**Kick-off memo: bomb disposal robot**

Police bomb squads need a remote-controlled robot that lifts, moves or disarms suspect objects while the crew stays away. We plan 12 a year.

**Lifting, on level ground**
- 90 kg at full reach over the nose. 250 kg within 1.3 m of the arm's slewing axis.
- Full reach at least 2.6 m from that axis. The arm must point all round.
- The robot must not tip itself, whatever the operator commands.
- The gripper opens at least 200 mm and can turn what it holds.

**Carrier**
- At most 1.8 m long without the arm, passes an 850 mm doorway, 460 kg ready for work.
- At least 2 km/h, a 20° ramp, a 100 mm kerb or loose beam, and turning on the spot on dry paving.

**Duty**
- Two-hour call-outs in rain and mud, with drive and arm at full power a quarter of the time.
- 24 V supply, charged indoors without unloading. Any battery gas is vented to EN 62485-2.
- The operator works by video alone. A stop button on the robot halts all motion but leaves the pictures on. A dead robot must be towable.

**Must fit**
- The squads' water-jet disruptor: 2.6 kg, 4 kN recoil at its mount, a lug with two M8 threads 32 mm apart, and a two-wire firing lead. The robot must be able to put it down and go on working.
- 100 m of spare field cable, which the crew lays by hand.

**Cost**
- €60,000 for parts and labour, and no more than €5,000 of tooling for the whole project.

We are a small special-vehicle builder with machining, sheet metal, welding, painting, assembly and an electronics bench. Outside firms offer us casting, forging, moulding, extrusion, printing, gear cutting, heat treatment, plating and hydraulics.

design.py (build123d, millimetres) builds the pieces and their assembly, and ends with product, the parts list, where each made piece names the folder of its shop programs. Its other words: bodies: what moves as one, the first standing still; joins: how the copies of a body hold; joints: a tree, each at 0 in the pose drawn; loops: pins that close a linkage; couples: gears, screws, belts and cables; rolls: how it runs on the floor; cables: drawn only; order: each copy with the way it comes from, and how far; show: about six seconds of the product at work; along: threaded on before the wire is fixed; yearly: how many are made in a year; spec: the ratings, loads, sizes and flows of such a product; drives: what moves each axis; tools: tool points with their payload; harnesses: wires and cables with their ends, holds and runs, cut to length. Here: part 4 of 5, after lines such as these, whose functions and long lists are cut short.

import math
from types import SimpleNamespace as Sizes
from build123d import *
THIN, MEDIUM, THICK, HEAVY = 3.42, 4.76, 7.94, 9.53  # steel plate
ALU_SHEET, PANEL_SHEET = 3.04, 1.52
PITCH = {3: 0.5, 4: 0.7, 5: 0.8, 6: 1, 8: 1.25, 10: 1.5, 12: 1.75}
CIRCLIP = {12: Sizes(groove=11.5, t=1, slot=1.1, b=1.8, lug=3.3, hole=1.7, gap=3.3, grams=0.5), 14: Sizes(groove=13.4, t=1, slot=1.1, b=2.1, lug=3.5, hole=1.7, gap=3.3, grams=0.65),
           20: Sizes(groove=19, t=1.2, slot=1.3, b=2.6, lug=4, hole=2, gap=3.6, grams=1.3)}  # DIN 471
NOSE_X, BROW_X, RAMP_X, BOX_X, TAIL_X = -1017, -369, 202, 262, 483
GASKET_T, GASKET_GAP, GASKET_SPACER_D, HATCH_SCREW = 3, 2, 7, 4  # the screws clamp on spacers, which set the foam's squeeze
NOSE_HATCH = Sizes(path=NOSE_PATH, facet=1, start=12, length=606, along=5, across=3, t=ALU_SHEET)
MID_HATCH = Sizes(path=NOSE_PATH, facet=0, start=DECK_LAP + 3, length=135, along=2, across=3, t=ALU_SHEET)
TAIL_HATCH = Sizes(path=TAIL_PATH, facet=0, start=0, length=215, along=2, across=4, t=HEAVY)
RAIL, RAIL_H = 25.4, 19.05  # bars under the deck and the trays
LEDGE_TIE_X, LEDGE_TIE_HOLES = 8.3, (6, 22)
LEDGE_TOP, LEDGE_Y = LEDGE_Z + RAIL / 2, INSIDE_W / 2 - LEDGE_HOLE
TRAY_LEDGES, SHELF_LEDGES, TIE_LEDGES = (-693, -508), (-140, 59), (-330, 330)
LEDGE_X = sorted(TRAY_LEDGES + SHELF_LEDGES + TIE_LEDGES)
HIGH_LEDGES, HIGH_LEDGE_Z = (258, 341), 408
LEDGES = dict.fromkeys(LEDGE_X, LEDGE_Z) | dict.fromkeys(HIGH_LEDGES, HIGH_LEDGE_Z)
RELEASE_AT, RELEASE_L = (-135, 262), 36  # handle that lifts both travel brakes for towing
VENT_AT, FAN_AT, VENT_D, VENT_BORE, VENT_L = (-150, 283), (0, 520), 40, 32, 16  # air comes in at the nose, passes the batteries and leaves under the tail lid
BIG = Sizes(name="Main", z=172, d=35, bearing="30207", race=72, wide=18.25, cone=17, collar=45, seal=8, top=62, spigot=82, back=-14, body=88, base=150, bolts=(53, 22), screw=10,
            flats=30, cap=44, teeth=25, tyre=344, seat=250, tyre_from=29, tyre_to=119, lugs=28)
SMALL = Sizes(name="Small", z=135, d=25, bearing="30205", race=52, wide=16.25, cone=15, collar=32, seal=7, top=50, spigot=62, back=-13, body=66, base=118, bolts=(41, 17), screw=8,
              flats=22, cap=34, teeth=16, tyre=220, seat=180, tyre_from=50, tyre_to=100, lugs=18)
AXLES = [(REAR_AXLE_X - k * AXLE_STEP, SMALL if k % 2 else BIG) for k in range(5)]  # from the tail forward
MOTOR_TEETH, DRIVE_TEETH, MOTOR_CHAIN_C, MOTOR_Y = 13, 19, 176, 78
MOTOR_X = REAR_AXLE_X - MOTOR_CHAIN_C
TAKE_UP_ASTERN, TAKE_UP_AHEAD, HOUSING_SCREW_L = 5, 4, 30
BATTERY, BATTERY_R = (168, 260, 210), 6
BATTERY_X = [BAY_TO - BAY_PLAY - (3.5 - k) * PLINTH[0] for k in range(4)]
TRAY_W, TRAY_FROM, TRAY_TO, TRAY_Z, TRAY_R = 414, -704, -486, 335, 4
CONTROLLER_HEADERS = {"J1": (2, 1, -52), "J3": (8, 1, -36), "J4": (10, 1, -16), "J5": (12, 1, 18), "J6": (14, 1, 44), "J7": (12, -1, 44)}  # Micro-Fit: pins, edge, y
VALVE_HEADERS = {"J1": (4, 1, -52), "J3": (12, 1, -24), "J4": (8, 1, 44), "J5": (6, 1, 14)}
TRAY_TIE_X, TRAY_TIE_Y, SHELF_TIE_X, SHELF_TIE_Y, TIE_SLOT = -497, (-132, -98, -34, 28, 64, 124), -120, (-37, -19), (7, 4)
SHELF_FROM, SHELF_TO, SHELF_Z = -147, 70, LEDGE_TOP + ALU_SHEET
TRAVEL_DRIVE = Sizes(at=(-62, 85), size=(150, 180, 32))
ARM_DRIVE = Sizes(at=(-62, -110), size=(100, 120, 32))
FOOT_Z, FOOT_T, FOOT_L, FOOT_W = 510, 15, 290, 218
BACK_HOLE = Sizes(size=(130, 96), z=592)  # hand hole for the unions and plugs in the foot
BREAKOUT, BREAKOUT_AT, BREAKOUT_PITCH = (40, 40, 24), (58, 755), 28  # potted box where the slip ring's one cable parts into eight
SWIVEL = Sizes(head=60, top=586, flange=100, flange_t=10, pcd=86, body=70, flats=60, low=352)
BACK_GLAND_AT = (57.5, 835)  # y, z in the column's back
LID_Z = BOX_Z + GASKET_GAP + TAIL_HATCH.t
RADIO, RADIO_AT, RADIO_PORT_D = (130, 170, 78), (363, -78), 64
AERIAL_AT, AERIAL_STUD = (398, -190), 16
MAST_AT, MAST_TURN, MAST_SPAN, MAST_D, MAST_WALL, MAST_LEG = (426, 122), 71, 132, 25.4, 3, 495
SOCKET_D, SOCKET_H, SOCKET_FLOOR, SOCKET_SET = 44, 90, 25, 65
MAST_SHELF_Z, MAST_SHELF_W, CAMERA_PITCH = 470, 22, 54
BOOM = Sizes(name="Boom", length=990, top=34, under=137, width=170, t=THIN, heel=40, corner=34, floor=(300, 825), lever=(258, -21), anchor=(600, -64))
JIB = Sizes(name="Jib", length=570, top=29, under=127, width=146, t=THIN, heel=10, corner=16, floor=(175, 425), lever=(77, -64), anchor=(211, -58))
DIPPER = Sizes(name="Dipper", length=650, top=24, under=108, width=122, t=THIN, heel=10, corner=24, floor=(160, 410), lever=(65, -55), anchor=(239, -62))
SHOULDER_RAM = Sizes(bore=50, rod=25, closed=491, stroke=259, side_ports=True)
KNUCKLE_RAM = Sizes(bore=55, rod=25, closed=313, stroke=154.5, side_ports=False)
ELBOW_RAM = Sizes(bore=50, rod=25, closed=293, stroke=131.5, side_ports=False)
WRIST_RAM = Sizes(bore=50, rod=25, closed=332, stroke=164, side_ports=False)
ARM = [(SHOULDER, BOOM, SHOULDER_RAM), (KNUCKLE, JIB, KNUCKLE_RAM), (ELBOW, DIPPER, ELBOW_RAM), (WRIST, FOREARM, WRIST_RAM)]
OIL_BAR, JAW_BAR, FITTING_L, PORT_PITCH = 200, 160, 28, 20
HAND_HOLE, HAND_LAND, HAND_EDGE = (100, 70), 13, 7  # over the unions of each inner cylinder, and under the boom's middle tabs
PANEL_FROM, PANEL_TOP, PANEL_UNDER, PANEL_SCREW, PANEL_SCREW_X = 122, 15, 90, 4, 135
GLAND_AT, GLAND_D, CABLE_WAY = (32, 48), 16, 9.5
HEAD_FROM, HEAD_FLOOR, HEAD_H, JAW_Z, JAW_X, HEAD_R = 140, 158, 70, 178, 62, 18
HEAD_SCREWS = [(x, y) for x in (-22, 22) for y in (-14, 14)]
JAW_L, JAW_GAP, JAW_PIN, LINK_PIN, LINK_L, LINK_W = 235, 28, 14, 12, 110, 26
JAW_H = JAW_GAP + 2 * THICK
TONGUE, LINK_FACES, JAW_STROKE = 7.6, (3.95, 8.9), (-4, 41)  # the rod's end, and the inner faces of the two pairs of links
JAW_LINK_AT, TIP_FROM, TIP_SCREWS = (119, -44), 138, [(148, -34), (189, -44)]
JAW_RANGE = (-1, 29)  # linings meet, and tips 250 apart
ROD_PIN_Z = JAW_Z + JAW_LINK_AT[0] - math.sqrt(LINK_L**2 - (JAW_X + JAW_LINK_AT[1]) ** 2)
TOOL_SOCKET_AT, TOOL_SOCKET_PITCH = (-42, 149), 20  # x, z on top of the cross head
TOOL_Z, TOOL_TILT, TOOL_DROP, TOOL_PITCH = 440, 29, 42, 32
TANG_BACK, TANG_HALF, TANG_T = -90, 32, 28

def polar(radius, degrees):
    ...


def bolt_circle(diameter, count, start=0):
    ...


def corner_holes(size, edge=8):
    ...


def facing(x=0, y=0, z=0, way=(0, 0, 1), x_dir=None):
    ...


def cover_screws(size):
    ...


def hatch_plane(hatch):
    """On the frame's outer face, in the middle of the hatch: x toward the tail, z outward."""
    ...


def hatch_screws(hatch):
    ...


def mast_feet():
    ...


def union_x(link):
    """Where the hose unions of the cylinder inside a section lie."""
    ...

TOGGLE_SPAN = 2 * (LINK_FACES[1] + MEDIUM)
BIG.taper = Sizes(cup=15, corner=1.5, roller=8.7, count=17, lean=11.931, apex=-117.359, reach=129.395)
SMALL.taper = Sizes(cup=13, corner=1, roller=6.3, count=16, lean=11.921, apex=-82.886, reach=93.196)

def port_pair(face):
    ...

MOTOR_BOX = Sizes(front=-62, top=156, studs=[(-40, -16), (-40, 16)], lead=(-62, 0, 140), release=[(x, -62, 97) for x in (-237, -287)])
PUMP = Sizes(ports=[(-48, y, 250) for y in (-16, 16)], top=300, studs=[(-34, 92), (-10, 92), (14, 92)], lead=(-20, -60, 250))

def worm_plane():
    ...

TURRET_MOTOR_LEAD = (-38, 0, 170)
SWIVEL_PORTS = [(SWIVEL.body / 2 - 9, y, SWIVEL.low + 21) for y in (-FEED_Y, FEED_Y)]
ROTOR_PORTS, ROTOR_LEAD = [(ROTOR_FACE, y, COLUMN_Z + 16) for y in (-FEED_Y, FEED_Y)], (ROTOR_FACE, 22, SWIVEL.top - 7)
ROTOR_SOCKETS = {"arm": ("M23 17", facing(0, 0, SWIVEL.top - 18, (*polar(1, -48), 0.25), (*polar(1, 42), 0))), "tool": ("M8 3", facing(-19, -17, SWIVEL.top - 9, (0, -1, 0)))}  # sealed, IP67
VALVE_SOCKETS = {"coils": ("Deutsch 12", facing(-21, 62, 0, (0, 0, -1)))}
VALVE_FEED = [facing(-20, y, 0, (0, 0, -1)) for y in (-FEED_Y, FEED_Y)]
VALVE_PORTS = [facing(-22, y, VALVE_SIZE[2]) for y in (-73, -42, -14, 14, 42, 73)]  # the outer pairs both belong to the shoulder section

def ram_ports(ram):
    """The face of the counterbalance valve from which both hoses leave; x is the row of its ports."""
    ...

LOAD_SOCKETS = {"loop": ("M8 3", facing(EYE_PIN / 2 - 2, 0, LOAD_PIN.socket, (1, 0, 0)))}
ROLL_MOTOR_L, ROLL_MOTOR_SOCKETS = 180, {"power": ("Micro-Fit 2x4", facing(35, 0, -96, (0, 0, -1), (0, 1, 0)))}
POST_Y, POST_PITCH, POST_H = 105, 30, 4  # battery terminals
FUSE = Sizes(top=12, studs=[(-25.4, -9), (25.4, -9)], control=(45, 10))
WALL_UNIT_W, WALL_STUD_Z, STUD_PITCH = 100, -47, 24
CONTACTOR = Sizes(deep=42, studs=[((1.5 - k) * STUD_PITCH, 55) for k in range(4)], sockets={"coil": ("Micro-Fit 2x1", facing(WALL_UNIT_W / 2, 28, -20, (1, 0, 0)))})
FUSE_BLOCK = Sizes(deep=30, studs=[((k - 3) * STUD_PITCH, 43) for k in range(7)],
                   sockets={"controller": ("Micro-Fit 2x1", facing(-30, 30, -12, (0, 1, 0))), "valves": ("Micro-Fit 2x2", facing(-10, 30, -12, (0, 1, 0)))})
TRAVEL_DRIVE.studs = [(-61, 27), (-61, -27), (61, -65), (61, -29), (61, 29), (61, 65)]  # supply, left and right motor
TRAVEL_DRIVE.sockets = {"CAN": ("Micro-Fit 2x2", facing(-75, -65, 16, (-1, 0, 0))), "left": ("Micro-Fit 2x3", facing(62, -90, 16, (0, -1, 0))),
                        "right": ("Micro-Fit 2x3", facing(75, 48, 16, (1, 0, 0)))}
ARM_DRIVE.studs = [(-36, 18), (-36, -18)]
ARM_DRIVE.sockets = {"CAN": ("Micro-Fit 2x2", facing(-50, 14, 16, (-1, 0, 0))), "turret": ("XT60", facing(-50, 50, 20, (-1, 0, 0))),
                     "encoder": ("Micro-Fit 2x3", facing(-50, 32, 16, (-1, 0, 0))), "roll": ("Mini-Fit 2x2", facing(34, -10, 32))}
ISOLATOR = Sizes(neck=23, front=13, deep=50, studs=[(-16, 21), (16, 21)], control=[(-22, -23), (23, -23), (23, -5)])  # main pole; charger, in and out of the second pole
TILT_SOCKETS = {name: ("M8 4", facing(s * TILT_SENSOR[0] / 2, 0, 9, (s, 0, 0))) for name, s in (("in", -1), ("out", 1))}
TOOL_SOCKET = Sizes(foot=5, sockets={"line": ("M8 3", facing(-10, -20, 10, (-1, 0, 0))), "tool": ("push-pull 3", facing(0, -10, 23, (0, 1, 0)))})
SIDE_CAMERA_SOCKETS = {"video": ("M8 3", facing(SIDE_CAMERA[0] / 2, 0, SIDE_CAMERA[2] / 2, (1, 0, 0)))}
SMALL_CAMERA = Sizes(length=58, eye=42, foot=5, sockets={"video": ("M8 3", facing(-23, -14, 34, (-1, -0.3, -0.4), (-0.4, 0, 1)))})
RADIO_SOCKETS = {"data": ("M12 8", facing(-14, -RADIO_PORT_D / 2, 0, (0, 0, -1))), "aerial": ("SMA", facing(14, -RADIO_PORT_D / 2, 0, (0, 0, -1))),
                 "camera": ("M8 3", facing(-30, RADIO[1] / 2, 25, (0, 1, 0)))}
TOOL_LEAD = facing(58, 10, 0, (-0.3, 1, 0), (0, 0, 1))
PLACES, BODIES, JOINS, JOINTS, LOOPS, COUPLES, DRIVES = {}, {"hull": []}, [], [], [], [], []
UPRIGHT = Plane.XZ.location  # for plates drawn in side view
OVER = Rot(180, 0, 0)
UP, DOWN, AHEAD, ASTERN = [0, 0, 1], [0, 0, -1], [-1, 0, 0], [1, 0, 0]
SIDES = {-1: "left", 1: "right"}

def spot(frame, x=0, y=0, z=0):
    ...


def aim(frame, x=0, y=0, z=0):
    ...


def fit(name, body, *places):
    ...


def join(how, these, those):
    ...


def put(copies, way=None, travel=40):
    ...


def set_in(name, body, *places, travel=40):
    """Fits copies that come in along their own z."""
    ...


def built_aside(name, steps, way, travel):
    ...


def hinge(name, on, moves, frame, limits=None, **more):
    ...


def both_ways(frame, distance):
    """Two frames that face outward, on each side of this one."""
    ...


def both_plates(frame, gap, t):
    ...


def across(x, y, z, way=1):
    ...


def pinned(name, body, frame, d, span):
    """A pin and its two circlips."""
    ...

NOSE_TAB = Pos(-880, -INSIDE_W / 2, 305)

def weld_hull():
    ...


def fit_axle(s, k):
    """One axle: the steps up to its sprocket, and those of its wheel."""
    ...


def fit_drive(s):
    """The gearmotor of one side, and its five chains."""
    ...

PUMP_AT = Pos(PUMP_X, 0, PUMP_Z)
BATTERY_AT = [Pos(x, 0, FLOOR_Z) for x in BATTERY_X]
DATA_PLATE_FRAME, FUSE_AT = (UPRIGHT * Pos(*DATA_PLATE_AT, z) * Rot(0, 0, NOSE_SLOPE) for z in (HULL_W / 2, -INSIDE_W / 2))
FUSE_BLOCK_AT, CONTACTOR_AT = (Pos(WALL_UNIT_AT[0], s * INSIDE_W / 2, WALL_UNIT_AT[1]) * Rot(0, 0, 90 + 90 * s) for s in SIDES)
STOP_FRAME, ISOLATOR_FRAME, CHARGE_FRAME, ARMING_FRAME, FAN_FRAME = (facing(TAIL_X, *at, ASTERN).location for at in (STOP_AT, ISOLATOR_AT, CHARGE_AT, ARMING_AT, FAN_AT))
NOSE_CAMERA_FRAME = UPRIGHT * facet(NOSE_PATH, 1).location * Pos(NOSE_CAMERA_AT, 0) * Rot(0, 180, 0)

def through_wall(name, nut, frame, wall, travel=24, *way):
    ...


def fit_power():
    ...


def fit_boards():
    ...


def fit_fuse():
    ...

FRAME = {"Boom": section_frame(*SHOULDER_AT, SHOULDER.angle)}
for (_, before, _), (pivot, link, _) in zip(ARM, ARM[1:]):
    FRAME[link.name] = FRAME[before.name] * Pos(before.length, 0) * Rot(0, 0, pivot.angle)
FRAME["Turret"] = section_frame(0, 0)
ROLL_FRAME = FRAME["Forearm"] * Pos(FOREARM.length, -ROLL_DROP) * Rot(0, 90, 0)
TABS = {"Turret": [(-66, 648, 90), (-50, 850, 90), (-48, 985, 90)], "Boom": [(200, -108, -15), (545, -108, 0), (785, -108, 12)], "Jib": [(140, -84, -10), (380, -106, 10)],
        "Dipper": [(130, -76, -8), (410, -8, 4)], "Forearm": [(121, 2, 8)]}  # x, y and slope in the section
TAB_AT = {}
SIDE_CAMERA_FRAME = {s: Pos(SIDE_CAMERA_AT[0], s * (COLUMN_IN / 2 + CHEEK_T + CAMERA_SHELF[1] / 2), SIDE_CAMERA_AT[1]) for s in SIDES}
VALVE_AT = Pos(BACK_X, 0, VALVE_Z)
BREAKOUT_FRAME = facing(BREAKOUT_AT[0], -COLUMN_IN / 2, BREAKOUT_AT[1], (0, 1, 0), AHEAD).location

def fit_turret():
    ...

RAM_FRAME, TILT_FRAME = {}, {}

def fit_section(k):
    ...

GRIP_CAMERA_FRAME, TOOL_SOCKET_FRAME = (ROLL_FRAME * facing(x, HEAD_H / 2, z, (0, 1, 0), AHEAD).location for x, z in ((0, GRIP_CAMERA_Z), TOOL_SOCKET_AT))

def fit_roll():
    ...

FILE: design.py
def fit_jaws():
    frame, toggle = ROLL_FRAME, ROLL_FRAME * across(0, 0, ROD_PIN_Z)
    JOINTS.append({"name": "jaw rod", "type": "slide", "on": "gripper", "moves": "jaw rod", "at": spot(toggle), "axis": aim(frame, z=1), "range": list(JAW_STROKE)})
    steps = [set_in("Cross head", "gripper", frame, travel=90), set_in("Cross head screw", "gripper", *[frame * Pos(*p, HEAD_FLOOR) for p in HEAD_SCREWS], travel=95)]
    jaws = []
    for s in SIDES:
        body, link, jaw = SIDES[-s] + " jaw", SIDES[-s] + " link", frame * across(s * JAW_X, 0, JAW_Z, s)
        eye = jaw * Pos(*JAW_LINK_AT)
        hinge("jaws" if s < 0 else body, "gripper", body, jaw, JAW_RANGE if s < 0 else None)
        hinge(link, body, link, eye)
        LOOPS.append({"between": [link, "jaw rod"], "at": spot(toggle), "axis": aim(toggle, z=1)})
        middle = Plane(eye.position, toggle.position - eye.position, aim(jaw, z=1)).location
        steps += [set_in("Jaw link", link, face, travel=8) for face in both_ways(middle, LINK_FACES[s > 0])]  # two plates on the same pins move as one body
        spacers = fit("Link sleeve", body, eye * Pos(0, 0, 0.1 - LINK_FACES[1])) if s > 0 else fit("Link washer", body, *[face * OVER for face in both_ways(eye, JAW_GAP / 2)])
        tip = fit("Jaw tip", body, jaw)
        parts = [put(tip), put(join("glue", fit("Jaw lining", body, jaw), tip), aim(jaw, y=-1))]
        for way, plate in zip(SIDES, both_plates(jaw, JAW_GAP, THICK)):
            parts += [put(fit("Jaw plate", body, plate), aim(jaw, z=way)), set_in("Jaw screw", body, *[plate * Pos(*p) * (Pos(0, 0, THICK) if way > 0 else OVER) for p in TIP_SCREWS])]
        jaws += [*built_aside(body, parts, aim(jaw, y=1), 90), put(spacers, aim(jaw, y=1), 60),
                 *pinned("Link pin", body, eye, LINK_PIN, JAW_H), put(fit("Jaw sleeve", body, jaw * Pos(0, 0, -JAW_GAP / 2)), aim(jaw, y=1)), *pinned("Jaw pin", "gripper", jaw, JAW_PIN, HEAD_H)]
    return [*steps, *pinned("Toggle pin", "jaw rod", toggle, LINK_PIN, TOGGLE_SPAN), *jaws, set_in("Small camera", "gripper", GRIP_CAMERA_FRAME),
            set_in("Camera screw", "gripper", *[GRIP_CAMERA_FRAME * Pos(*p, SMALL_CAMERA.foot) for p in bolt_circle(CAMERA_PITCH, 2)]), set_in("Tool socket", "gripper", TOOL_SOCKET_FRAME),
            set_in("Camera screw", "gripper", *[TOOL_SOCKET_FRAME * Pos(*p, TOOL_SOCKET.foot) for p in bolt_circle(TOOL_SOCKET_PITCH, 2)])]


def fit_tool():
    frame = ROLL_FRAME * Pos(0, 0, TOOL_Z) * Rot(0, -90, 0)
    level = frame * Rot(0, 0, TOOL_TILT)
    # Both jaws clamp the tang. Once the tool is laid down they open and draw back, and its lead comes away with it
    JOINTS.append({"name": "tool", "type": "slide", "on": "gripper", "moves": "tool", "at": spot(frame), "axis": aim(frame, x=1), "range": [0, 80], "loose": True})
    return built_aside("tool", [put(fit("Tool tang", "tool", frame)), put(fit("Disruptor", "tool", level), [0, 1, 0]),
                                set_in("Tang screw", "tool", *[level * Pos(*p, -TANG_T / 2) * OVER for p in bolt_circle(TOOL_PITCH, 2)])], aim(frame, x=1), 80)


MAST_FRAME = Pos(*MAST_AT, LID_Z + SOCKET_FLOOR) * Rot(0, 0, MAST_TURN)
MAST_CAMERA_FRAME = MAST_FRAME * Pos(0, 0, MAST_SHELF_Z + MEDIUM)
RADIO_FRAME = Pos(*RADIO_AT, LID_Z)


def close_hand_hole(name, body, frame, size=HAND_HOLE):
    return [set_in(name, body, frame), set_in("Hand hole screw", body, *[frame * Pos(*p, PANEL_SHEET) for p in cover_screws(size)])]


def fit_covers():
    steps = close_hand_hole("Column cover", "turret", facing(FOOT_L / 2, 0, BACK_HOLE.z, ASTERN).location, BACK_HOLE.size)
    steps += close_hand_hole("Arm cover", "boom", FRAME["Boom"] * Pos(TABS["Boom"][1][0], -BOOM.under) * Rot(90, 0, 0))
    for link in (BOOM, JIB, DIPPER):
        steps += close_hand_hole("Arm cover", link.name.lower(), FRAME[link.name] * Pos(union_x(link), link.top) * Rot(-90, 0, 0))
    for name, cover, hatch in (("Tail", "Tail lid", TAIL_HATCH), ("Middle", "Middle cover", MID_HATCH), ("Nose", "Nose cover", NOSE_HATCH)):
        frame = UPRIGHT * hatch_plane(hatch).location
        sheet = set_in(cover, "hull", frame * Pos(0, 0, GASKET_GAP))
        seats = [frame * Pos(*p) for p in hatch_screws(hatch)]
        steps += [set_in(name + " gasket", "hull", frame), set_in("Gasket spacer", "hull", *seats),
                  *(built_aside("lid", [put(sheet["put"]), *fit_mast()], UP, 40) if hatch is TAIL_HATCH else [sheet]),
                  set_in("Lid screw" if hatch is TAIL_HATCH else "Cover screw", "hull", *[seat * Pos(0, 0, GASKET_GAP + hatch.t) for seat in seats])]
    return steps


def fit_mast():
    feet, hoop = [Pos(*p, LID_Z) for p in mast_feet()], fit("Mast hoop", "hull", MAST_FRAME)
    shelf = join("weld", fit("Mast shelf", "hull", MAST_FRAME * Pos(0, 0, MAST_SHELF_Z)), hoop)
    bolts = [MAST_CAMERA_FRAME * Pos(*p) for p in bolt_circle(CAMERA_PITCH, 2)]
    camera = [put(fit("Small camera", "hull", MAST_CAMERA_FRAME), aim(MAST_FRAME, y=1), 60), set_in("Camera bolt", "hull", *[bolt * Pos(0, 0, -MEDIUM) * OVER for bolt in bolts]),
              set_in("Camera bolt nut", "hull", *[bolt * Pos(0, 0, SMALL_CAMERA.foot) for bolt in bolts], travel=9)]
    return [set_in("Mast socket", "hull", *feet), set_in("Mast screw", "hull", *[foot * Pos(0, 0, -TAIL_HATCH.t) * OVER for foot in feet]),
            *built_aside("mast", [put(hoop), put(shelf, DOWN, MAST_LEG), *camera], UP, 80),
            set_in("Mast set screw", "hull", *[foot * facing(MAST_D / 2 + 10, 0, SOCKET_SET, ASTERN).location for foot in feet]),
            set_in("Radio", "hull", RADIO_FRAME), set_in("Radio screw", "hull", *[RADIO_FRAME * Pos(*p, -TAIL_HATCH.t) * OVER for p in corner_holes(RADIO, 12)]),
            *through_wall("Video aerial", "Aerial nut", Pos(*AERIAL_AT, LID_Z), TAIL_HATCH.t)]


ORDER, WHEEL_STEPS = weld_hull(), []
for side in SIDES:
    for number in range(len(AXLES)):
        inside_steps, outside_steps = fit_axle(side, number)
        ORDER += inside_steps
        WHEEL_STEPS += outside_steps
ORDER += fit_drive(-1) + fit_drive(1) + fit_power() + WHEEL_STEPS + fit_turret() + fit_boards() + fit_fuse()
for number in range(len(ARM)):
    ORDER += fit_section(number)
ORDER += fit_roll() + fit_covers() + fit_tool()


# BAT+    24 V from two strings of two batteries, 250 A fuse, 70 mm2; LIVE behind the isolator. It feeds only the contactor.
# CONTROL 24 V from the batteries' side of the main fuse, 25 A fuse: the charger, and by the isolator's second pole and a 5 A fuse the controller, radio and cameras.
# DRIVE   24 V behind the contactor, which closes on a pre-charged rail: travel drive (120 A, 150 A fuse), pump (76 A, 100 A fuse), and by a 50 A fuse the arm drive (29 A, 30 A fuse)
#         and valve board (4 A, 7.5 A fuse). All at once would be 229 A; while the arm works, the controller lowers the travel drive's limit to keep the sum to 200 A.
#         The travel motors take 79 A each, 120 A at the peak; their drive steps the voltage down, and gives up speed to keep to its limit.
#         The turret motor takes 23 A, and 43 A for seconds; the roll motor 5.8 A at 80 Nm, behind a 7.5 A fuse of its own.
# +12V    3 A from the controller, for the radio alone. Mast camera, side cameras, gripper, nose and arm sensors each have a converter and a 1 A fuse. +5V, 1 A: oil sensors, turret angle.
# Travel, turret and roll motors and their brakes hang on the two drives, which take CAN from the valve board and read the encoders of travel and turret.
#         The bus ends in 120 ohms on the valve board and in the plug on the forearm's tilt sensor. Pulled, the brakes' hand release opens their circuit, and the drive stays off.
# The controller reads the absolute angles of turret and roll, a tilt sensor in each section (CAN), the hull's tilt, and the force in the foot pin of each shoulder cylinder,
#         which is true on the end stops too, and whatever the oil does. From these it has the pose and, to 100 Nm, the load moment: it stops any move beyond
#         three quarters of the tipping moment, and keeps the boom off mast and aerials. It sets the pump's relief valve, and so the force of the jaws.
# The stop button breaks STOP, which feeds the coils of contactor and pump relay, and ENABLE, without which the drives are off. Brakes close, valves centre, the cameras stay on.
# The tool's pair is shorted and cut off on both poles, until the stop button, the key on the tail and the controller all feed the valve board's relay; the jaws then stay shut.
#         It has a screened cable, plugs and slip rings of its own all the way. The tool's plug pulls off with 8 N, and then shorts its own pins.
HARNESSES = []
COILS = [f"{section}_{port}" for section in ("SHOULDER", "KNUCKLE", "ELBOW", "WRIST", "JAWS") for port in "AB"]
CORE_COLOURS = ["brown", "blue", "black", "white", "green", "yellow", "grey", "pink", "red", "violet", "orange", "red", "white", "brown", "blue", "black", "green"]
FEEDBACK, CAN = ["BRAKE+", "BRAKE-", "ENC+", "ENC-", "ENC_A", "ENC_B"], ["CANH", "CANL", "GND"]
DRIVE_BUS, BOARD_LINK, TOOL_NETS = [*CAN, "ENABLE"], [*CAN, "ENABLE", "DRIVE", "ARMED"], ["TOOL_A", "TOOL_B", "GND"]
PUMP_NETS, POSE_BUS = ["STOP", "PUMP", "+5V", "GND", "PRESSURE", "OIL_TEMP", "STOP", "RELIEF"], ["+12V_POSE", "GND", "CANH", "CANL"]
TURRET_NETS = ["+12V_SIDE", "GND", "VIDEO_L", "VIDEO_R", "VIDEO_GRIP", "+12V_GRIP", "+5V", "ANGLE", "ROLL", "LOAD", *POSE_BUS]
RADIO_NETS = ["+12V", "GND", "TX", "RX", "VIDEO", "GND", "+12V_MAST", "GND"]  # the last two go straight through to the mast camera's socket
HOSE_D, FEED_HOSE_D, ROLL_AMPS, PACK_AMPS, NEAR, FAR = 6, 10, 5.8, 200, [0, -1, 0], [0, 1, 0]
FREE_LENGTHS = {
    "Front string link": [234], "Rear string link": [233], "Plus link": [125], "Minus link": [175, 195, 195, 105], "Fuse lead": [210], "Battery minus": [220], "Drive tap": [355],
    "Travel plus": [280], "Travel minus": [400], "Arm drive plus": [365], "Arm drive minus": [315],
    "Main power": [480, 365, 275, 235, 225, 505, 200, 205, 280, 170, 161, 230, 235, 250, 86, 105, 105], "Charging": [90, 80, 145], "Left motor plus": [165],
    "Left motor minus": [165], "Left brake and encoder": [150], "Right motor plus": [135], "Right motor minus": [140], "Right brake and encoder": [120], "Turret motor": [310],
    "Turret brake and encoder": [350], "Controller supply": [90, 175], "Valve supply": [80, 325], "Board link": [100], "Drive bus": [79, 390, 485], "Nose": [305, 325, 255, 395],
    "Tail": [81, 78, 88, 360, 220, 200, 205, 280, 230, 255, 83, 160, 225, 150], "Slip ring signals": [77, 395, 125], "Slip ring coils": [79, 90, 405, 115, 120],
    "Slip ring roll": [125], "Aerial": [150], "Mast camera": [155, 202, 225], "Valve coils": [186],
    "Arm cables": [140, 420, 355, 250, 385, 250, 360, 315, 440, 110, 335, 640, 33, 84, 94, 88, 170, 215, 78, 80, 80, 80, 125, 130, 80, 70, 61, 155, 145], "Left camera": [145, 180],
    "Left load pin": [140], "Right camera": [205, 180], "Right load pin": [205], "Tool lead": [365], "Pump pressure hose": [260], "Valve pressure hose": [163],
    "Pump return hose": [260], "Valve return hose": [163], "Left shoulder hose A": [260], "Left shoulder hose B": [345], "Right shoulder hose A": [260],
    "Right shoulder hose B": [345], "Arm hoses": [435, 355, 250, 395, 250, 380, 304, 414, 240, 285, 245, 275, 225, 285, 230, 275, 215, 330, 220, 320, 205, 180, 212, 185],
}


def end(on, by, frame, at, out, **more):
    return {"on": on, "by": by, "at": spot(frame, *at), "out": out, **more}


def ring(on, frame, stud, z, out, d=6):
    return end(on, f"ring M{d}", frame, (*stud, z), out, row=aim(frame, z=1))


def plug(on, frame, socket, **more):
    mouth = frame * socket[1].location
    return end(on, socket[0], mouth, (), aim(mouth, z=1), row=aim(mouth, x=1), **more)


def fitting(on, frame, port):
    return end(on, "fitting", frame * port.location, (0, 0, FITTING_L), aim(frame * port.location, z=1))


def header(board, ref):
    _, edge, _ = (CONTROLLER_HEADERS if board == "Controller" else VALVE_HEADERS).get(ref, (3, 0, 0))
    return {"board": board + " board-1", "ref": ref, "out": [edge, 0, 0] if edge else UP}


def ledge_tie(x, y, bundle):
    at = [x + math.copysign(LEDGE_TIE_X, y) * (abs(y) > LEDGE_Y), y, LEDGES[x] + (RAIL + bundle) / 2]
    return {"tie": f"Ledge-{list(LEDGES).index(x) + 1 + len(LEDGES) * (y > 0)}", "at": at, "along": ASTERN}


def tray_tie(lane, bundle):
    return {"tie": "Board tray-1", "at": [TRAY_TIE_X, TRAY_TIE_Y[lane], TRAY_Z + bundle / 2], "along": ASTERN}


def shelf_tie(lane, bundle):
    return {"tie": "Drive shelf-1", "at": [SHELF_TIE_X, SHELF_TIE_Y[lane], SHELF_Z + bundle / 2], "along": ASTERN}


def tab_tie(name, k, s, bundle, out=17):
    copy, frame = TAB_AT[name, k, s]
    under = (name, k) in (("Jib", 0), ("Dipper", 0), ("Dipper", 1), ("Forearm", 0))
    return {"tie": copy, "at": spot(frame, 0, out, -bundle / 2 if under else THIN + bundle / 2), "along": aim(frame, x=s), "after": "@" + name.lower()}


def cable(kind, d, first, second, nets, amps=0.3, pins=None, far_pins=None):
    in_turn = range(1, len(nets) + 1)
    cores = [[net, str(a), str(b), colour, amps] for net, a, b, colour in zip(nets, pins or in_turn, far_pins or in_turn, CORE_COLOURS)]
    return {"kind": kind, "d": d, "from": first, "to": second, "cores": cores}


def hose(first, second, d=HOSE_D):
    return {"kind": "black hydraulic hose, 250 bar", "d": d, "from": first, "to": second}


def harness(name, after, ends, holds, runs, wires=(), cables=(), **style):
    """Runs name their ends, holds and points; the free lengths between them come from the table, in turn."""
    lengths, laid = iter(FREE_LENGTHS.get(name, ())), []
    for run in runs:
        trunk = {"cover": "ties"} if run[0] in holds and run[-1] in holds else {}
        laid.append({"via": [word for stop in run[:-1] for word in ([stop, next(lengths, 0)] if isinstance(stop, str) else [stop])] + run[-1:], **trunk, **style})
    HARNESSES.append({"name": name, "after": after, "ends": ends, "holds": holds, "runs": laid, "wires": list(wires), "cables": list(cables)})


def lead(name, after, first, way, second, wires=(), cables=(), **style):
    """A harness of one run from end a to end b; way lists its points and ties."""
    holds = {f"t{k}": stop for k, stop in enumerate(way) if isinstance(stop, dict)}
    harness(name, after, {"a": first, "b": second}, holds, [["a", *[f"t{k}" if isinstance(stop, dict) else stop for k, stop in enumerate(way)], "b"]], wires, cables, **style)


def heavy(net, first="a", second="b", amps=120, mm2=35):
    return [net, first + ".1", second + ".1", f"{mm2} mm2 silicone flex {'black' if net in ('GND', 'M-') else 'red'}", amps]


def post(k, pole, x_side, out):
    return ring(f"Battery-{k + 1}", BATTERY_AT[k], (x_side * POST_PITCH / 2, pole * POST_Y), BATTERY[2] + POST_H, out, 8)


def fuse_stud(k):
    return ring("Main fuse-1", FUSE_AT, FUSE.studs[k], FUSE.top, aim(FUSE_AT, x=0.2, y=-1), 8)


def bus(k):
    return ring("Fuse block-1", FUSE_BLOCK_AT, FUSE_BLOCK.studs[k], WALL_STUD_Z, FAR, 8)


def contact(k):
    return ring("Contactor-1", CONTACTOR_AT, CONTACTOR.studs[k], WALL_STUD_Z, NEAR, 8)


def drive_stud(name, drive, k, out):
    return ring(name + " drive-1", Pos(*drive.at, SHELF_Z), drive.studs[k], drive.size[2], out)


def drive_plug(name, drive, socket):
    return plug(name + " drive-1", Pos(*drive.at, SHELF_Z), drive.sockets[socket], keyed="labelled " + socket)


def wire_power():
    after, pack, string = "@battery 1", {"amps": PACK_AMPS, "mm2": 70}, PACK_AMPS / 2
    lead("Front string link", after, post(0, 1, 1, [1, -1.4, 0]), [[sum(BATTERY_X[:2]) / 2, 0, 304]], post(1, -1, -1, [-1, 1.4, 0]), [heavy("MID_1", amps=string)], dressed=True)
    lead("Rear string link", after, post(2, -1, 1, [1, 1.4, 0]), [[sum(BATTERY_X[2:]) / 2, 0, 298]], post(3, 1, -1, [-1, -1.4, 0]), [heavy("MID_2", amps=string)], dressed=True)
    lead("Plus link", after, post(1, 1, 1, ASTERN), [[sum(BATTERY_X[1:3]) / 2, POST_Y, 308]], post(2, 1, -1, AHEAD), [heavy("PACK+", amps=string)], dressed=True)
    lead("Minus link", after, post(0, -1, -1, NEAR), [[-790, -178, 298], *[ledge_tie(x, -221, 10.2) for x in TRAY_LEDGES], ledge_tie(-330, -193, 10.2), [-290, -165, 298]],
         post(3, -1, -1, NEAR), [heavy("GND", amps=string)])
    after = "Fuse screw-1"
    lead("Fuse lead", after, post(2, 1, 1, [-1, 1, 0]), [[-478, 182, 310], [-525, 205, 335]], fuse_stud(0), [heavy("PACK+", **pack)])
    lead("Battery minus", after, bus(5), [[-312, -125, 368], [-298, -68, 342], [-265, -62, 305]], post(3, -1, 1, FAR), [heavy("GND", **pack)])
    lead("Drive tap", after, contact(1), [[-396, 0, 395]], bus(1), [heavy("DRIVE", amps=33, mm2=10)], dressed=True)
    lead("Travel plus", after, contact(2), [[-330, 110, 368], [-220, 105, 340]], drive_stud("Travel", TRAVEL_DRIVE, 0, AHEAD), [heavy("TRAVEL+")])
    lead("Travel minus", after, bus(4), [[-335, -60, 380], [-260, 45, 355]], drive_stud("Travel", TRAVEL_DRIVE, 1, AHEAD), [heavy("GND")])
    lead("Arm drive plus", after, bus(2), [[-370, -110, 390], [-230, -92, 370]], drive_stud("Arm", ARM_DRIVE, 0, AHEAD), [heavy("ARM+", amps=29, mm2=6)])
    lead("Arm drive minus", after, bus(3), [[-345, -135, 392], [-230, -128, 370]], drive_stud("Arm", ARM_DRIVE, 1, AHEAD), [heavy("GND", amps=29, mm2=6)])
    switch = [ring("Isolator body-1", ISOLATOR_FRAME * OVER, stud, ISOLATOR.deep, DOWN, 8) for stud in ISOLATOR.studs]
    second = [ring("Isolator body-1", ISOLATOR_FRAME * OVER, stud, ISOLATOR.deep, out) for stud, out in zip(ISOLATOR.control, (UP, FAR, FAR))]
    pump = [ring("Pump unit-1", PUMP_AT, stud, PUMP.top, out) for stud, out in zip(PUMP.studs, (FAR, FAR, ASTERN))]
    harness("Main power", after,
            {"fuse": fuse_stud(1), "live": contact(0), "drive": contact(3), "minus": bus(6), "in": switch[0], "out": switch[1], "pump": pump[0], "return": pump[1],
             "feed": ring("Main fuse-1", FUSE_AT, FUSE.control, FUSE.top, [1, 0, -1]), "block": bus(0), "second in": second[1], "second out": second[2]},
            {f"t{k}": ledge_tie(x, 220, 28.8) for k, x in enumerate(LEDGE_X[3:])} | {f"h{k}": ledge_tie(x, 221, 11) for k, x in enumerate(HIGH_LEDGES)} | {"first": ledge_tie(LEDGE_X[2], 221, 19)},
            [["minus", [-290, 0, 385], [-265, 160, 365], [-205, 212, 322], "t0"], ["live", [-398, 128, 355], [-360, 145, 325], [-250, 205, 314], "t0"],
             ["drive", [-310, 135, 365], [-255, 150, 340], [-200, 212, 314], "t0"], ["fuse", [-460, 220, 335], "first"], ["feed", [-440, 225, 355], "first"],
             ["block", [-438, 0, 372], [-432, 160, 340], "first"], ["first", "t0", "t1", "t2"],
             ["t2", [395, 195, 315], [425, 150, 350], "in"], ["t2", [405, 210, 315], [427, 180, 350], "out"],
             ["t2", [385, 200, 340], [350, 160, 410], "pump"], ["t2", [395, 205, 338], [372, 168, 408], "return"],
             ["t1", "h0", "h1"], ["h1", [410, 224, 438], "second in"], ["h1", [410, 224, 420], "second out"]],
            [heavy("BAT+", "fuse", "in", **pack), heavy("LIVE", "out", "live", **pack), heavy("PUMP+", "drive", "pump", 76, 25), heavy("GND", "minus", "return", 76, 25),
             heavy("CONTROL", "feed", "second in", 20, 6), heavy("SWITCHED", "second out", "block", 3, 6)])
    harness("Charging", after, {"socket": end("Charging socket-1", "lead", CHARGE_FRAME, (0, 0, -24), AHEAD, row=FAR), "plus": second[0], "minus": pump[2],
                                "fan": end("Vent fan-1", "lead", FAN_FRAME, (0, 0, -VENT_L), AHEAD, row=UP)}, {},
            [["socket", [437, 108, 476], [430, 132, 480], "plus"], ["socket", [432, 97, 448], "minus"], ["socket", [440, 85, 478], [446, 25, 515], "fan"]],
            [["CONTROL", "socket.2", "plus.1", "4 mm2 flex red", 20], ["GND", "socket.1", "minus.1", "4 mm2 flex black", 20],
             ["FAN+", "socket.3", "fan.1", "AWG22 red", 0.1], ["FAN-", "socket.4", "fan.2", "AWG22 black", 0.1]])  # the charger feeds the fan, and charges only while it runs


def wire_motors():
    for k, s in enumerate(SIDES):
        motor, at, side = f"Travel motor-{k + 1}", Pos(MOTOR_X, s * MOTOR_Y, BIG.z), SIDES[s].capitalize()
        for n, (net, pole) in enumerate((("M+", "plus"), ("M-", "minus"))):
            lead(f"{side} motor {pole}", "Tray screw-1", drive_stud("Travel", TRAVEL_DRIVE, 2 + 2 * k + n, ASTERN if s > 0 else [1, -1, 0]), [],
                 ring(motor, at, MOTOR_BOX.studs[n], MOTOR_BOX.top, AHEAD if s > 0 else [-1, 1, 0]), [heavy(net, amps=79, mm2=16)])
        lead(side + " brake and encoder", "Tray screw-1", drive_plug("Travel", TRAVEL_DRIVE, SIDES[s]), [], end(motor, "lead", at, MOTOR_BOX.lead, AHEAD),
             cables=[cable("6x0.25 twisted pair cable", 5.4, "a", "b", FEEDBACK, 0.8)])
    worm, (x, y, z) = worm_plane().location, TURRET_MOTOR_LEAD
    lead("Turret motor", "Wall screw-3", drive_plug("Arm", ARM_DRIVE, "turret"), [[-215, -45, 345], [-262, 40, 425]], end("Turret motor-1", "lead", worm, (x, y, z - 20), NEAR),
         [["M+", "a.1", "b.1", "AWG12 silicone flex red", 23], ["M-", "a.2", "b.2", "AWG12 silicone flex black", 23]], cover="sleeve")
    lead("Turret brake and encoder", "Wall screw-3", drive_plug("Arm", ARM_DRIVE, "encoder"), [[-230, -60, 345], [-282, 35, 425]], end("Turret motor-1", "lead", worm, (x, y, z), NEAR),
         cables=[cable("6x0.25 twisted pair cable", 5.4, "a", "b", FEEDBACK, 0.8)])


def video_cable(first, second, net, supply, pins=None):
    return cable("3x0.14 screened robot cable", 4.6, first, second, [supply, "GND", net], 0.3, pins)


def firing_cable(first, second):
    """The third core is the drain wire of its screen."""
    return cable("3x0.25 screened twisted robot cable", 4.6, first, second, TOOL_NETS, 0.1)


def own_lead(copy, frame, outlet):
    return end(copy, "lead", frame * outlet.location, (), aim(frame * outlet.location, z=1))


def swivel_lead(degrees, z):
    return end("Swivel body-1", "lead", Pos(), (*polar(SWIVEL.body / 2, degrees), z), [*polar(1, degrees), 0])

def wire_controls():
    after = "Tray screw-5"
    lead("Controller supply", after, header("Controller", "J1"), [tray_tie(0, 4), [-420, -135, 385]], plug("Fuse block-1", FUSE_BLOCK_AT, FUSE_BLOCK.sockets["controller"]),
         [["VIN", "a.1", "b.1", "AWG20 red", 3], ["GND", "a.2", "b.2", "AWG20 black", 3]], cover="twisted")
    lead("Valve supply", after, header("Valve", "J1"), [tray_tie(3, 6), [-420, 10, 370], [-378, -100, 408]], plug("Fuse block-1", FUSE_BLOCK_AT, FUSE_BLOCK.sockets["valves"]),
         [[net, f"a.{pin}", f"b.{pin}", "AWG20 " + colour, 2] for pin, (net, colour) in enumerate([("VIN", "red")] * 2 + [("GND", "black")] * 2, 1)], cover="twisted")
    lead("Board link", after, header("Controller", "J2"), [[-655, 12, 385]], header("Valve", "J2"),
         [[net, f"a.{k + 1}", f"b.{k + 1}", "AWG22 " + CORE_COLOURS[k], 0.1] for k, net in enumerate(BOARD_LINK)], cover="twisted")
    harness("Drive bus", after, {"board": header("Valve", "J4"), "travel": drive_plug("Travel", TRAVEL_DRIVE, "CAN"), "arm": drive_plug("Arm", ARM_DRIVE, "CAN")}, {"tray": tray_tie(5, 9)},
            [["board", "tray"], ["tray", [-400, 75, 318], [-250, 55, 312], "travel"], ["tray", [-400, 62, 320], [-280, 30, 322], [-215, -70, 312], "arm"]],
            cables=[cable("4x0.25 twisted pair cable", 4.8, "board", to, DRIVE_BUS, 0.1, pins) for to, pins in (("travel", range(1, 5)), ("arm", range(5, 9)))])
    ranger = [end(f"Range finder-{k + 1}", "lead", PLACES["Range finder"][k], (0, 0, -40), ASTERN) for k in (0, 1)]
    harness("Nose", after, {"board": header("Controller", "J7"), "camera": end("Nose camera-1", "lead", NOSE_CAMERA_FRAME, (0, 0, -14), aim(NOSE_CAMERA_FRAME, z=-1)), "left": ranger[0], "right": ranger[1]},
            {"wall": {"tie": "Tie tab-1", "at": spot(NOSE_TAB, 0, 17, THIN + 4.3), "along": AHEAD}},
            [["board", [-745, -75, 345], [-785, -190, 322], "wall"], ["wall", [-945, -185, 305], [-955, -60, 290], [-975, -22, 270], "camera"],
             ["wall", [-930, -200, 300], [-915, -130, 268], [-930, -78, 256], "left"], ["wall", [-935, -195, 308], [-915, 0, 275], [-930, 62, 257], "right"]],
            cables=[video_cable("board", "camera", "VIDEO_NOSE", "+12V_NOSE"), cable("3x0.14 sensor cable", 3.8, "board", "left", ["+12V_NOSE", "GND", "RANGE_L"], 0.05, (4, 5, 6)),
                    cable("3x0.14 sensor cable", 3.8, "board", "right", ["+12V_NOSE", "GND", "RANGE_R"], 0.05, (7, 8, 9))])
    harness("Tail", after,
            {"stop": header("Controller", "J3"), "oil": header("Controller", "J4"), "link": header("Controller", "J5"), "coil": plug("Contactor-1", CONTACTOR_AT, CONTACTOR.sockets["coil"]),
             "button": end("Stop contacts-1", "ferrule", STOP_FRAME, (0, 0, -47), AHEAD, row=FAR, pitch=8), "pump": end("Pump unit-1", "lead", PUMP_AT, PUMP.lead, NEAR),
             "radio": plug("Radio-1", RADIO_FRAME, RADIO_SOCKETS["data"]), "key": end("Arming contacts-1", "ferrule", ARMING_FRAME, (0, 0, -47), AHEAD, row=FAR, pitch=20)},
            {"tray": tray_tie(1, 15), **{f"t{k}": ledge_tie(x, -222, 14.5) for k, x in enumerate(LEDGE_X[2:])}, **{f"h{k}": ledge_tie(x, -222, 13) for k, x in enumerate(HIGH_LEDGES)}},
            [["stop", "tray"], ["oil", "tray"], ["link", "tray"], ["tray", [-462, -60, 345], [-465, 150, 375], "coil"], ["tray", [-420, -170, 320], "t0", "t1", "t2", "t3"],
             ["t3", [372, -195, 325], [357, -125, 370], "pump"], ["t2", "h0", "h1"], ["h1", [385, -200, 422], [392, -150, 416], "button"], ["h1", [388, -200, 438], [362, -125, 475], "radio"],
             ["h1", [380, -218, 442], [392, -188, 476], "key"]],
            cables=[cable("4x0.5 control cable", 5.5, "stop", "button", ["+24V", "STOP", "LOOP", "ENABLE"], 1.5, (1, 2, 5, 6)),
                    cable("2x0.5 control cable", 4.8, "stop", "coil", ["STOP", "MAIN"], 0.4, (3, 4)), cable("2x0.5 control cable", 4.8, "stop", "key", ["STOP", "KEYED"], 0.1, (7, 8)),
                    cable("8x0.25 twisted pair cable", 6.3, "oil", "pump", PUMP_NETS, 0.7),
                    cable("8x0.25 screened cable", 6.8, "link", "radio", RADIO_NETS, 1.4)], cover="braid")
    lead("Slip ring signals", after, header("Controller", "J6"), [tray_tie(2, 7), [-330, -37, 312], shelf_tie(0, 7)], swivel_lead(210, SWIVEL.low + 12),
         cables=[cable("14x0.14 screened cable", 6.6, "a", "b", TURRET_NETS, 0.5)])
    harness("Slip ring coils", after, {"coils": header("Valve", "J3"), "tool": header("Valve", "J5"), "ring": swivel_lead(190, SWIVEL.low + 12), "fire": swivel_lead(170, SWIVEL.low + 12)},
            {"tray": tray_tie(4, 12), "shelf": shelf_tie(1, 12)},
            [["coils", "tray"], ["tool", "tray"], ["tray", [-380, 42, 314], [-280, 20, 310], [-210, -10, 312], "shelf", "ring"], ["shelf", "fire"]],
            cables=[cable("12x0.34 control cable", 7.8, "ring", "coils", COILS + ["+24V"] * 2, 0.9), firing_cable("fire", "tool")])
    lead("Slip ring roll", "@turret", drive_plug("Arm", ARM_DRIVE, "roll"), [[-22, -95, 385]], swivel_lead(257, SWIVEL.low + 38),
         cables=[cable("4x0.75 robot cable", 6.5, "a", "b", ["M+", "M-", *FEEDBACK[:2]], ROLL_AMPS)])
    lead("Aerial", "@lid", plug("Radio-1", RADIO_FRAME, RADIO_SOCKETS["aerial"]), [[388, -150, 505]], end("Video aerial-1", "lead", Pos(*AERIAL_AT, LID_Z), (0, 0, -20), DOWN),
         cables=[{"kind": "coax RG174", "d": 2.8, "from": "a", "to": "b", "amps": 0.1}])
    leg = [{"tie": "Mast hoop-1", "at": spot(MAST_FRAME, -MAST_SPAN / 2 + MAST_D / 2 + 2.5, 0, z), "along": DOWN} for z in (370, 170)]
    lead("Mast camera", "@lid", plug("Small camera-2", MAST_CAMERA_FRAME, SMALL_CAMERA.sockets["video"]), [spot(MAST_FRAME, -70, -32, 470), spot(MAST_FRAME, -52, -18, 420), *leg, [345, 85, 640]],
         plug("Radio-1", RADIO_FRAME, RADIO_SOCKETS["camera"]), cables=[video_cable("a", "b", "VIDEO_MAST", "+12V_MAST")])


def in_link(name, *points):
    return [spot(FRAME[name], *p) for p in points]


def arm_lane(s, bundles):
    """The ties of one side, from the top of the column to the forearm, and the run through them with its loop under each pivot."""
    ties = {"Turret 2": tab_tie("Turret", 2, s, bundles[0], 24)}
    for name, bundle in zip(("Boom", "Jib", "Dipper", "Forearm"), bundles):
        ties |= {f"{name} {k}": tab_tie(name, k, s, bundle) for k in range(len(TABS[name]))}
    loops = {"Boom 0": in_link("Boom", (75, -62, s * 64)), "Jib 0": in_link("Jib", (0, -52, s * 52)),
             "Dipper 0": in_link("Dipper", (10, -46, s * 42)), "Forearm 0": in_link("Forearm", (-14, -30, s * 33))}
    return ties, [stop for name in ties for stop in (*loops.get(name, ()), name)]


def potted(x, way, z):
    """Where a cable leaves the breakout: upward (1), downward (-1) or from its face (0)."""
    return end("Breakout-1", "mould", BREAKOUT_FRAME, (x, way * BREAKOUT[1] / 2, z), [0, 0, way] if way else FAR)


def wire_arm():
    lead("Valve coils", "Valve screw-1", end("Swivel rotor-1", "lead", Pos(), ROTOR_LEAD, ASTERN), [[90, 56, 578]], plug("Valve bank-1", VALVE_AT, VALVE_SOCKETS["coils"]),
         cables=[cable("12x0.34 control cable", 7.8, "a", "b", COILS + ["+24V"] * 2, 0.9)])
    holds, trunk = arm_lane(-1, [12.7] * 4)
    holds |= {f"Turret {k}": tab_tie("Turret", k, -1, 12.7, 12) for k in (0, 1)}
    holds["gland"] = {"by": "Twin gland-1", "at": spot(ROLL_FRAME, *GLAND_AT, 10), "along": aim(ROLL_FRAME, z=1)}
    holds["fork"] = {"at": spot(ROLL_FRAME, 76, 40, 142), "along": aim(ROLL_FRAME, -1, 1, 0.1)}
    ends = {name: plug("Swivel rotor-1", Pos(), ROTOR_SOCKETS[socket], fitted_in_place=True, after="@turret") for name, socket in (("ring", "arm"), ("fire", "tool"))}
    ends |= {"box": potted(-12, -1, 13), "tool": plug("Tool socket-1", TOOL_SOCKET_FRAME, TOOL_SOCKET.sockets["line"], fitted_in_place=True),
             "camera": plug("Small camera-1", GRIP_CAMERA_FRAME, SMALL_CAMERA.sockets["video"], fitted_in_place=True),
             "motor": plug("Roll motor-1", PLACES["Roll motor"][0], ROLL_MOTOR_SOCKETS["power"], fitted_in_place=True)}
    risers = dict(zip(("power", "brake", "bus", "video"), [potted(x, 1, z) for x in (0, 12) for z in (6, 17)]))
    ends |= risers
    hanging = [spot(ROLL_FRAME, *p) for p in ((56, 28, 48), (66, -55, 18), (72, -145, 50), (80, -175, 135), (90, -130, 195), (100, -30, 175), (92, 18, 147))]
    runs = [["Turret 1", *trunk], ["Forearm 0", "motor"], ["Forearm 0", *in_link("Forearm", (215, 6, -32), (290, 10, -32), (380, 10, -32)), "gland"], ["gland", *hanging, "fork"],
            ["fork", "camera"], ["fork", "tool"], ["ring", [67, -73, 604], "Turret 0", "box"], ["fire", [10, -80, 580], [60, -85, 590], "Turret 0", [85, -86, 755], "Turret 1"],
            *[[name, "Turret 1"] for name in risers]]
    for k, (name, frame) in enumerate(TILT_FRAME.items()):
        for n, way in enumerate(("in", "out")[:1 if name == "Forearm" else 2]):  # the last socket carries the terminator of the bus
            ends[f"{name} {way}"] = plug(f"Tilt sensor-{k + 1}", frame, TILT_SOCKETS[way], fitted_in_place=True, keyed="male in, female out")
            runs.append([f"{name} {n}", *in_link(name, (160, -50, -37)) * (name == "Forearm"), f"{name} {way}"])
    chain = [cable("4x0.14 screened robot cable", 4.4, first, name + " in", POSE_BUS, 0.15) for first, name in zip(["bus", *[name + " out" for name in TILT_FRAME]], TILT_FRAME)]
    roll = [cable("4x0.5 robot cable", 5.5, "power", "motor", ["M+", "M-"] * 2, ROLL_AMPS / 2),  # two contacts share each pole
            cable("4x0.14 screened robot cable", 4.4, "brake", "motor", [*FEEDBACK[:2], POSE_BUS[0], "ROLL"], 0.4, far_pins=range(5, 9))]
    stem = cable("17x0.25 screened cable, pairs screened apart", 9.5, "ring", "box", [net for net in TURRET_NETS if net not in ("+5V", "ANGLE")] + ["GND", *FEEDBACK[:2]], 0.5)
    stem["cores"] += [[net, str(pin), str(pin), colour + " 1 mm2", ROLL_AMPS] for pin, net, colour in ((16, "M+", "red"), (17, "M-", "black"))]
    harness("Arm cables", "@roll unit", ends, holds, runs, cables=[stem, *roll, *chain, video_cable("video", "camera", "VIDEO_GRIP", "+12V_GRIP"), firing_cable("fire", "tool")])
    for k in (0, 3):
        HARNESSES[-1]["runs"][k]["cover"] = "braid"
    del HARNESSES[-1]["runs"][2]["cover"]
    for k, s in enumerate(SIDES):
        side, y = SIDES[s].capitalize(), s * BACK_GLAND_AT[0]
        gland = {"by": f"Cable gland-{k + 1}", "at": [FOOT_L / 2 + 10, y, BACK_GLAND_AT[1]], "along": ASTERN}
        lead(side + " camera", "Side camera screw-3", potted(-12, 1, 11.5 + 5.5 * s), [[78, (y - 80) / 2, 820], gland, [205, s * 92, 870]],
             plug(f"Side camera-{k + 1}", SIDE_CAMERA_FRAME[s], SIDE_CAMERA_SOCKETS["video"], fitted_in_place=True), cables=[video_cable("a", "b", "VIDEO_" + side[0], "+12V_SIDE")])
        lead(side + " load pin", "Keeper screw-3", potted(-4 - 6 * s, 0, BREAKOUT[2]), [[70, 20, 735], [72, 68, 695]] if s > 0 else [[62, -35, 730], [68, -60, 685]],
             plug(f"Load sensor-{k + 1}", PLACES["Load sensor"][k], LOAD_SOCKETS["loop"], keyed="either fits either"),
             cables=[cable("2x0.14 screened robot cable", 4, "a", "b", [POSE_BUS[0], "LOAD"], 0.02, far_pins=(1, 3))])  # their currents add up
    lead("Tool lead", "@tool", plug("Tool socket-1", TOOL_SOCKET_FRAME, TOOL_SOCKET.sockets["tool"]), [spot(ROLL_FRAME, -45, 45, 340)],
         own_lead("Disruptor-1", PLACES["Disruptor"][0], TOOL_LEAD), cables=[firing_cable("a", "b")], cover="braid")


def lay_hoses():
    for k, line in enumerate(("pressure", "return")):
        lead(f"Pump {line} hose", "@turret", fitting("Pump unit-1", PUMP_AT, facing(*PUMP.ports[k], AHEAD)), [[180, 80 * k - 40, 375]],
             fitting("Swivel body-1", Pos(), facing(*SWIVEL_PORTS[k], ASTERN)), cables=[hose("a", "b", FEED_HOSE_D)])
        lead(f"Valve {line} hose", "Valve screw-1", fitting("Swivel rotor-1", Pos(), facing(*ROTOR_PORTS[k], ASTERN)), [], fitting("Valve bank-1", VALVE_AT, VALVE_FEED[k]),
             cables=[hose("a", "b", FEED_HOSE_D)])
    for k, s in enumerate(SIDES):
        rams = port_pair(ram_ports(SHOULDER_RAM))[::-s]
        for port, valve, ram, top in zip("AB", port_pair(VALVE_PORTS[-k]), rams, (885, 912)):
            lead(f"{SIDES[s].capitalize()} shoulder hose {port}", "Boom pin-1", fitting("Valve bank-1", VALVE_AT, valve), [[42, s * 66, top]],
                 fitting(f"Shoulder barrel-{k + 1}", RAM_FRAME[SIDES[s] + " shoulder"], ram), cables=[hose("a", "b")])
    holds, trunk = arm_lane(1, (21, 18, 15, 11))
    branches = {"Knuckle": ("Boom 1", in_link("Boom", (615, -92, 62), (700, -40, 45))), "Elbow": ("Jib 0", in_link("Jib", (235, -88, 52), (295, -38, 42))),
                "Wrist": ("Dipper 0", in_link("Dipper", (260, -88, 40), (335, -48, 36))), "Jaw": ("Forearm 0", in_link("Forearm", (215, 4, 18)))}
    ends, runs, hoses = {}, [trunk], []
    for (name, (tie, way)), face, ram in zip(branches.items(), VALVE_PORTS[1:], (KNUCKLE_RAM, ELBOW_RAM, WRIST_RAM, None)):
        for k, port in enumerate("AB"):
            valve, user = f"{name} valve {port}", f"{name} {port}"
            ends[valve] = fitting("Valve bank-1", VALVE_AT, port_pair(face)[k])
            ends[user] = (fitting(name + " barrel-1", RAM_FRAME[name.lower()], port_pair(ram_ports(ram))[k]) if ram
                          else fitting(f"Port fitting-{k + 1}", PLACES["Port fitting"][k], Plane.XY) | {"after": "Roll motor screw-1"})
            runs += [[valve, "Turret 2"], [tie, *way, user]]
            hoses.append(hose(valve, user))
    harness("Arm hoses", "@roll unit", ends, holds, runs, cables=hoses)


wire_power()
wire_motors()
wire_controls()
wire_arm()
lay_hoses()


def release_cable(s):
    """Bowden cable from the handle on the tail to the lever on a travel brake."""
    y, z = RELEASE_AT
    bend = [["hull", [320, y + 12, z], [-1, 0.1, 0]], ["hull", [268, y / 2, z + 4], [-0.2, 1, 0]]] * (s > 0)
    lever = [["hull", spot(Pos(MOTOR_X, s * MOTOR_Y, BIG.z), *p), AHEAD] for p in ((20, *MOTOR_BOX.release[0][1:]), *MOTOR_BOX.release)]
    return {"d": 5, "finish": "black plastic", "through": [["hull", [TAIL_X - RELEASE_L, y + 4 * s, z], AHEAD], *bend, *lever]}


# ======== Parts list
BLACK, STEEL, ALU = "#1d2022 paint", "structural steel S355", "aluminium 6061-T6"
PIVOTS, SECTIONS = [pivot.name for pivot, _, _ in ARM], [link.name for _, link, _ in ARM]
MADE = [
    (STEEL, BLACK, ["Side plate", "Belly", "Nose frame", "Tail frame", "Deck rail", "Bed plate", "Battery stop", "Battery rail", "Jack block", "Flag post", "Column foot", "Column cheek",
                    "Column back", "Column front", "Column step", "Column lug", "Column rib", "Camera shelf", "Boom lug", "Boom anchor", "Dipper eye", "Tie tab",
                    *[f"{s} {p}" for s in SECTIONS for p in ("web", "top", "bottom", "rib")], *[s + " spine" for s in SECTIONS[1:]], *[f"{s} {p}" for s in PIVOTS for p in ("tube", "boss")]]),
    (STEEL, "zinc steel", ["Torque fork", "Main nut plate", "Small nut plate", "Battery clamp", "Keeper plate", "Boom sleeve", "Jaw sleeve", "Link sleeve", "Link washer"]),
    (STEEL, "phosphated steel", [f"{a} {p} spacer" for a in ("Main", "Small") for p in ("bearing", "sprocket")]),
    ("steel C45", "phosphated steel", ["Main axle", "Small axle"]),
    ("steel C45", BLACK, ["Main axle cap", "Small axle cap"]),
    ("alloy steel 42CrMo4", "nickel steel", [*[p + " pin" for p in PIVOTS + SECTIONS[:3]], "Rod pin", "Jaw pin", "Link pin", "Toggle pin", "Roll spindle", "Jaw tip"]),
    ("wear steel 450 HB", BLACK, ["Deck"]),
    ("wear steel 450 HB", "zinc steel", ["Jaw plate", "Jaw link", "Pin flag"]),
    ("stainless steel 304", "stainless steel", [*[p + " cap" for p in PIVOTS], "Forearm panel", "Reel axle"]),
    ("phosphor bronze", "bronze", [p + " bush" for p in PIVOTS]),
    (ALU, "black anodised aluminium", ["Main housing", "Small housing"]),
    (ALU, "black hard-coated aluminium", ["Roll housing"]),
    (ALU, "aluminium", ["Ledge", "Tail lid", "Mast socket"]),
    (ALU, "#d9d9d2 paint", ["Main rim"]),
    (ALU, "#45473f paint", ["Small rim"]),
    ("aluminium 7075-T6", "black anodised aluminium", ["Hub", "Cross head"]),
    ("aluminium 7075-T6", "dark grey anodised aluminium", ["Tool tang"]),
    ("aluminium 6061-T4", "aluminium", ["Mast hoop"]),
    ("aluminium 5052-H32", BLACK, ["Nose cover", "Middle cover", "Column cover", "Arm cover"]),
    ("aluminium 5052-H32", "aluminium", ["Board tray", "Drive shelf", "Mast shelf", "Data plate"]),
    ("acetal (POM)", "#2e3236 plastic", ["Reel"]),
    ("acetal (POM)", "grey plastic", ["Reel knob"]),
    ("foam", "black foam", ["Nose gasket", "Middle gasket", "Tail gasket", "Deck seal"]),  # closed-cell NBR
    ("polyurethane rubber", "dark grey rubber", ["Jaw lining"]),  # 90 Shore A
    ("FR4", "green", ["Controller board", "Valve board"]),
]
# Screws without a lock nut go in with locking compound, and bolted metal faces on the outside of the hull are bedded on non-setting flange sealant
SCREWS = {
    "Cap screw": ("ISO7380", 10, 20), "Flag screw": ("ISO7380", 8, 12), "Keeper screw": ("ISO4762", 6, 12), "Motor screw": ("ISO4762", 10, 25),
    "Pump screw": ("ISO4762", 8, 12), "Fuse screw": ("ISO7380", 5, 12), "Battery clamp screw": ("ISO4762", 6, 12), "Ledge screw": ("ISO7380", 8, 16), "Drive screw": ("ISO7380", 5, 10),
    "Tray screw": ("ISO4762", 6, 16), "Wall screw": ("ISO7380", 6, 12), "Board screw": ("ISO4762", 3, 6), "Slewing case screw": ("ISO10642", 10, 25),
    "Slewing ring screw": ("ISO4762", 12, 80), "Swivel screw": ("ISO4762", 6, 20), "Fork screw": ("ISO4762", 6, 12), "Deck screw": ("ISO7380", 10, 30),
    "Turret motor screw": ("ISO4762", 6, 20), "Valve screw": ("ISO7380", 8, 16), "Side camera screw": ("ISO4762", 6, 12), "Knob screw": ("ISO4762", 6, 35),
    "Flange screw": ("ISO4762", 8, 20), "Roll motor screw": ("ISO4762", 5, 20), "Cross head screw": ("ISO4762", 8, 30), "Jaw screw": ("ISO7380", 6, 20),
    "Camera screw": ("ISO4762", 4, 12), "Camera bolt": ("ISO4762", 4, 16), "Roll housing screw": ("ISO7380", 8, 20), "Panel screw": ("ISO7380", PANEL_SCREW, 6), "Tang screw": ("ISO4762", 8, 40),
    "Mast screw": ("ISO4762", 10, 30), "Mast set screw": ("ISO4026", 8, 10), "Radio screw": ("ISO4762", 6, 16), "Wall buffer screw": ("ISO7380", 8, 12),
    "Cover screw": ("ISO7380", HATCH_SCREW, 10), "Lid screw": ("ISO7380", HATCH_SCREW, 16), "Hand hole screw": ("ISO7380", PANEL_SCREW, 6),
    "Data plate screw": ("ISO7380", 5, 16),
}
BLACK_ZINC = "#1d2022 paint over zinc flake"
BLACK_SCREWS = ("Wall screw", "Cap screw", "Deck screw", "Slewing case screw", "Valve screw", "Side camera screw", "Fuse screw", "Wall buffer screw", "Cover screw",
                "Hand hole screw")


def threads(points, d, depth, plane=Plane.XY, pitch=None, male=False):
    """Threads that run down from a plane."""
    return [{"male": male, "d": d, "pitch": pitch or PITCH[d], "from": spot(plane.location, *p), "to": spot(plane.location, *p, -depth)} for p in points]


def bought(name, material, finish, grams, *lists, **more):
    return {"bought": name, "material": material, "finish": finish, "grams": grams, **({"threads": sum(lists, [])} if lists else {}), **more}


CENTRE, UNDERSIDE = [(0, 0)], facing(way=DOWN)
TRAVEL_MOTOR = "DC motor 24 V 1600 W 4000 rpm with 66:1 bevel gear head, 30 mm hexagon output, spring brake with hand release and cut-out switch, and encoder"
SLEWING = "slewing gearbox, 60:1 worm on a sealed four-point ball ring, tilting moment 13 kNm"
TURRET_MOTOR = "DC motor 24 V 500 W 3000 rpm with 20:1 gear head, spring brake and encoder"
SWIVEL_UNIT = "oil swivel, 2 passages, 250 bar, with sealed 36-way slip ring, two ways guarded by earthed rings, and absolute angle sensor"
ROLL_MOTOR = "DC motor 24 V 150 W 3000 rpm with 375:1 planetary gear head, 80 Nm, 17 mm hexagon socket, spring brake, and absolute encoder on its output, 4 to 20 mA"
JAW_CYLINDER = "hydraulic cylinder 50/25 x 45, made to order: flanged, ports and holding valve in its base, 42CrMo4 rod, 250 bar"
STOP_BUTTON = "sealed mushroom stop switch for a 22 mm hole, latching, 2 NC, 24 V 6 A"
ARMING_SWITCH = "sealed key switch for a 22 mm hole, 1 NO, 24 V 6 A"
ISOLATOR_UNIT = "battery isolator switch 24 V 250 A with a second pole of 30 A, 22 mm mounting"
PIECES = {name: {"folder": name.lower().replace(" ", "_"), "material": material, "finish": finish} for material, finish, names in MADE for name in names}
PIECES |= {name: {"bought": f"{standard} M{d}x{length}", "finish": BLACK_ZINC if name in BLACK_SCREWS else "zinc steel"} for name, (standard, d, length) in SCREWS.items()}
PIECES |= {f"Circlip {d}": bought(f"shaft circlip DIN 471 {d} x {c.t}, groove {c.groove} x {c.slot}", "spring steel", "zinc steel", c.grams) for d, c in CIRCLIP.items()}
for axle, (race_g, seal_g, sprocket_g, tyre_g, screw_g) in ((BIG, (320, 35, 1500, 4200, 32)), (SMALL, (150, 20, 760, 660, 19))):
    for ring, share in (("inner", 0.67), ("outer", 0.33)):
        PIECES[f"Bearing {axle.bearing} {ring} ring"] = bought(f"taper roller bearing {axle.bearing}, {axle.d} x {axle.race} x {axle.wide}", "bearing steel 100Cr6", "ground steel", race_g * share)
    PIECES[axle.name + " axle seal"] = bought(f"rotary shaft seal {axle.collar} x {axle.race} x {axle.seal}, type A, nbr", "rubber", "black rubber", seal_g)
    PIECES[axle.name + " sprocket"] = bought(f"double simplex sprocket for 530 chain, {axle.teeth} teeth, hardened, hexagon bore {axle.flats}", "steel C45", "steel", sprocket_g)
    PIECES[axle.name + " housing screw"] = bought(f"hex flange bolt M{axle.screw} x {HOUSING_SCREW_L}, class 8.8, black zinc, DIN 6921", "steel", BLACK_ZINC, screw_g,
                                                  threads(CENTRE, axle.screw, HOUSING_SCREW_L, male=True))
    PIECES[axle.name + " tyre"] = bought(f"solid press-on tyre {axle.tyre} x {axle.tyre_to - axle.tyre_from} for a {axle.seat} rim, steel-wire base", "rubber", "black rubber", tyre_g)
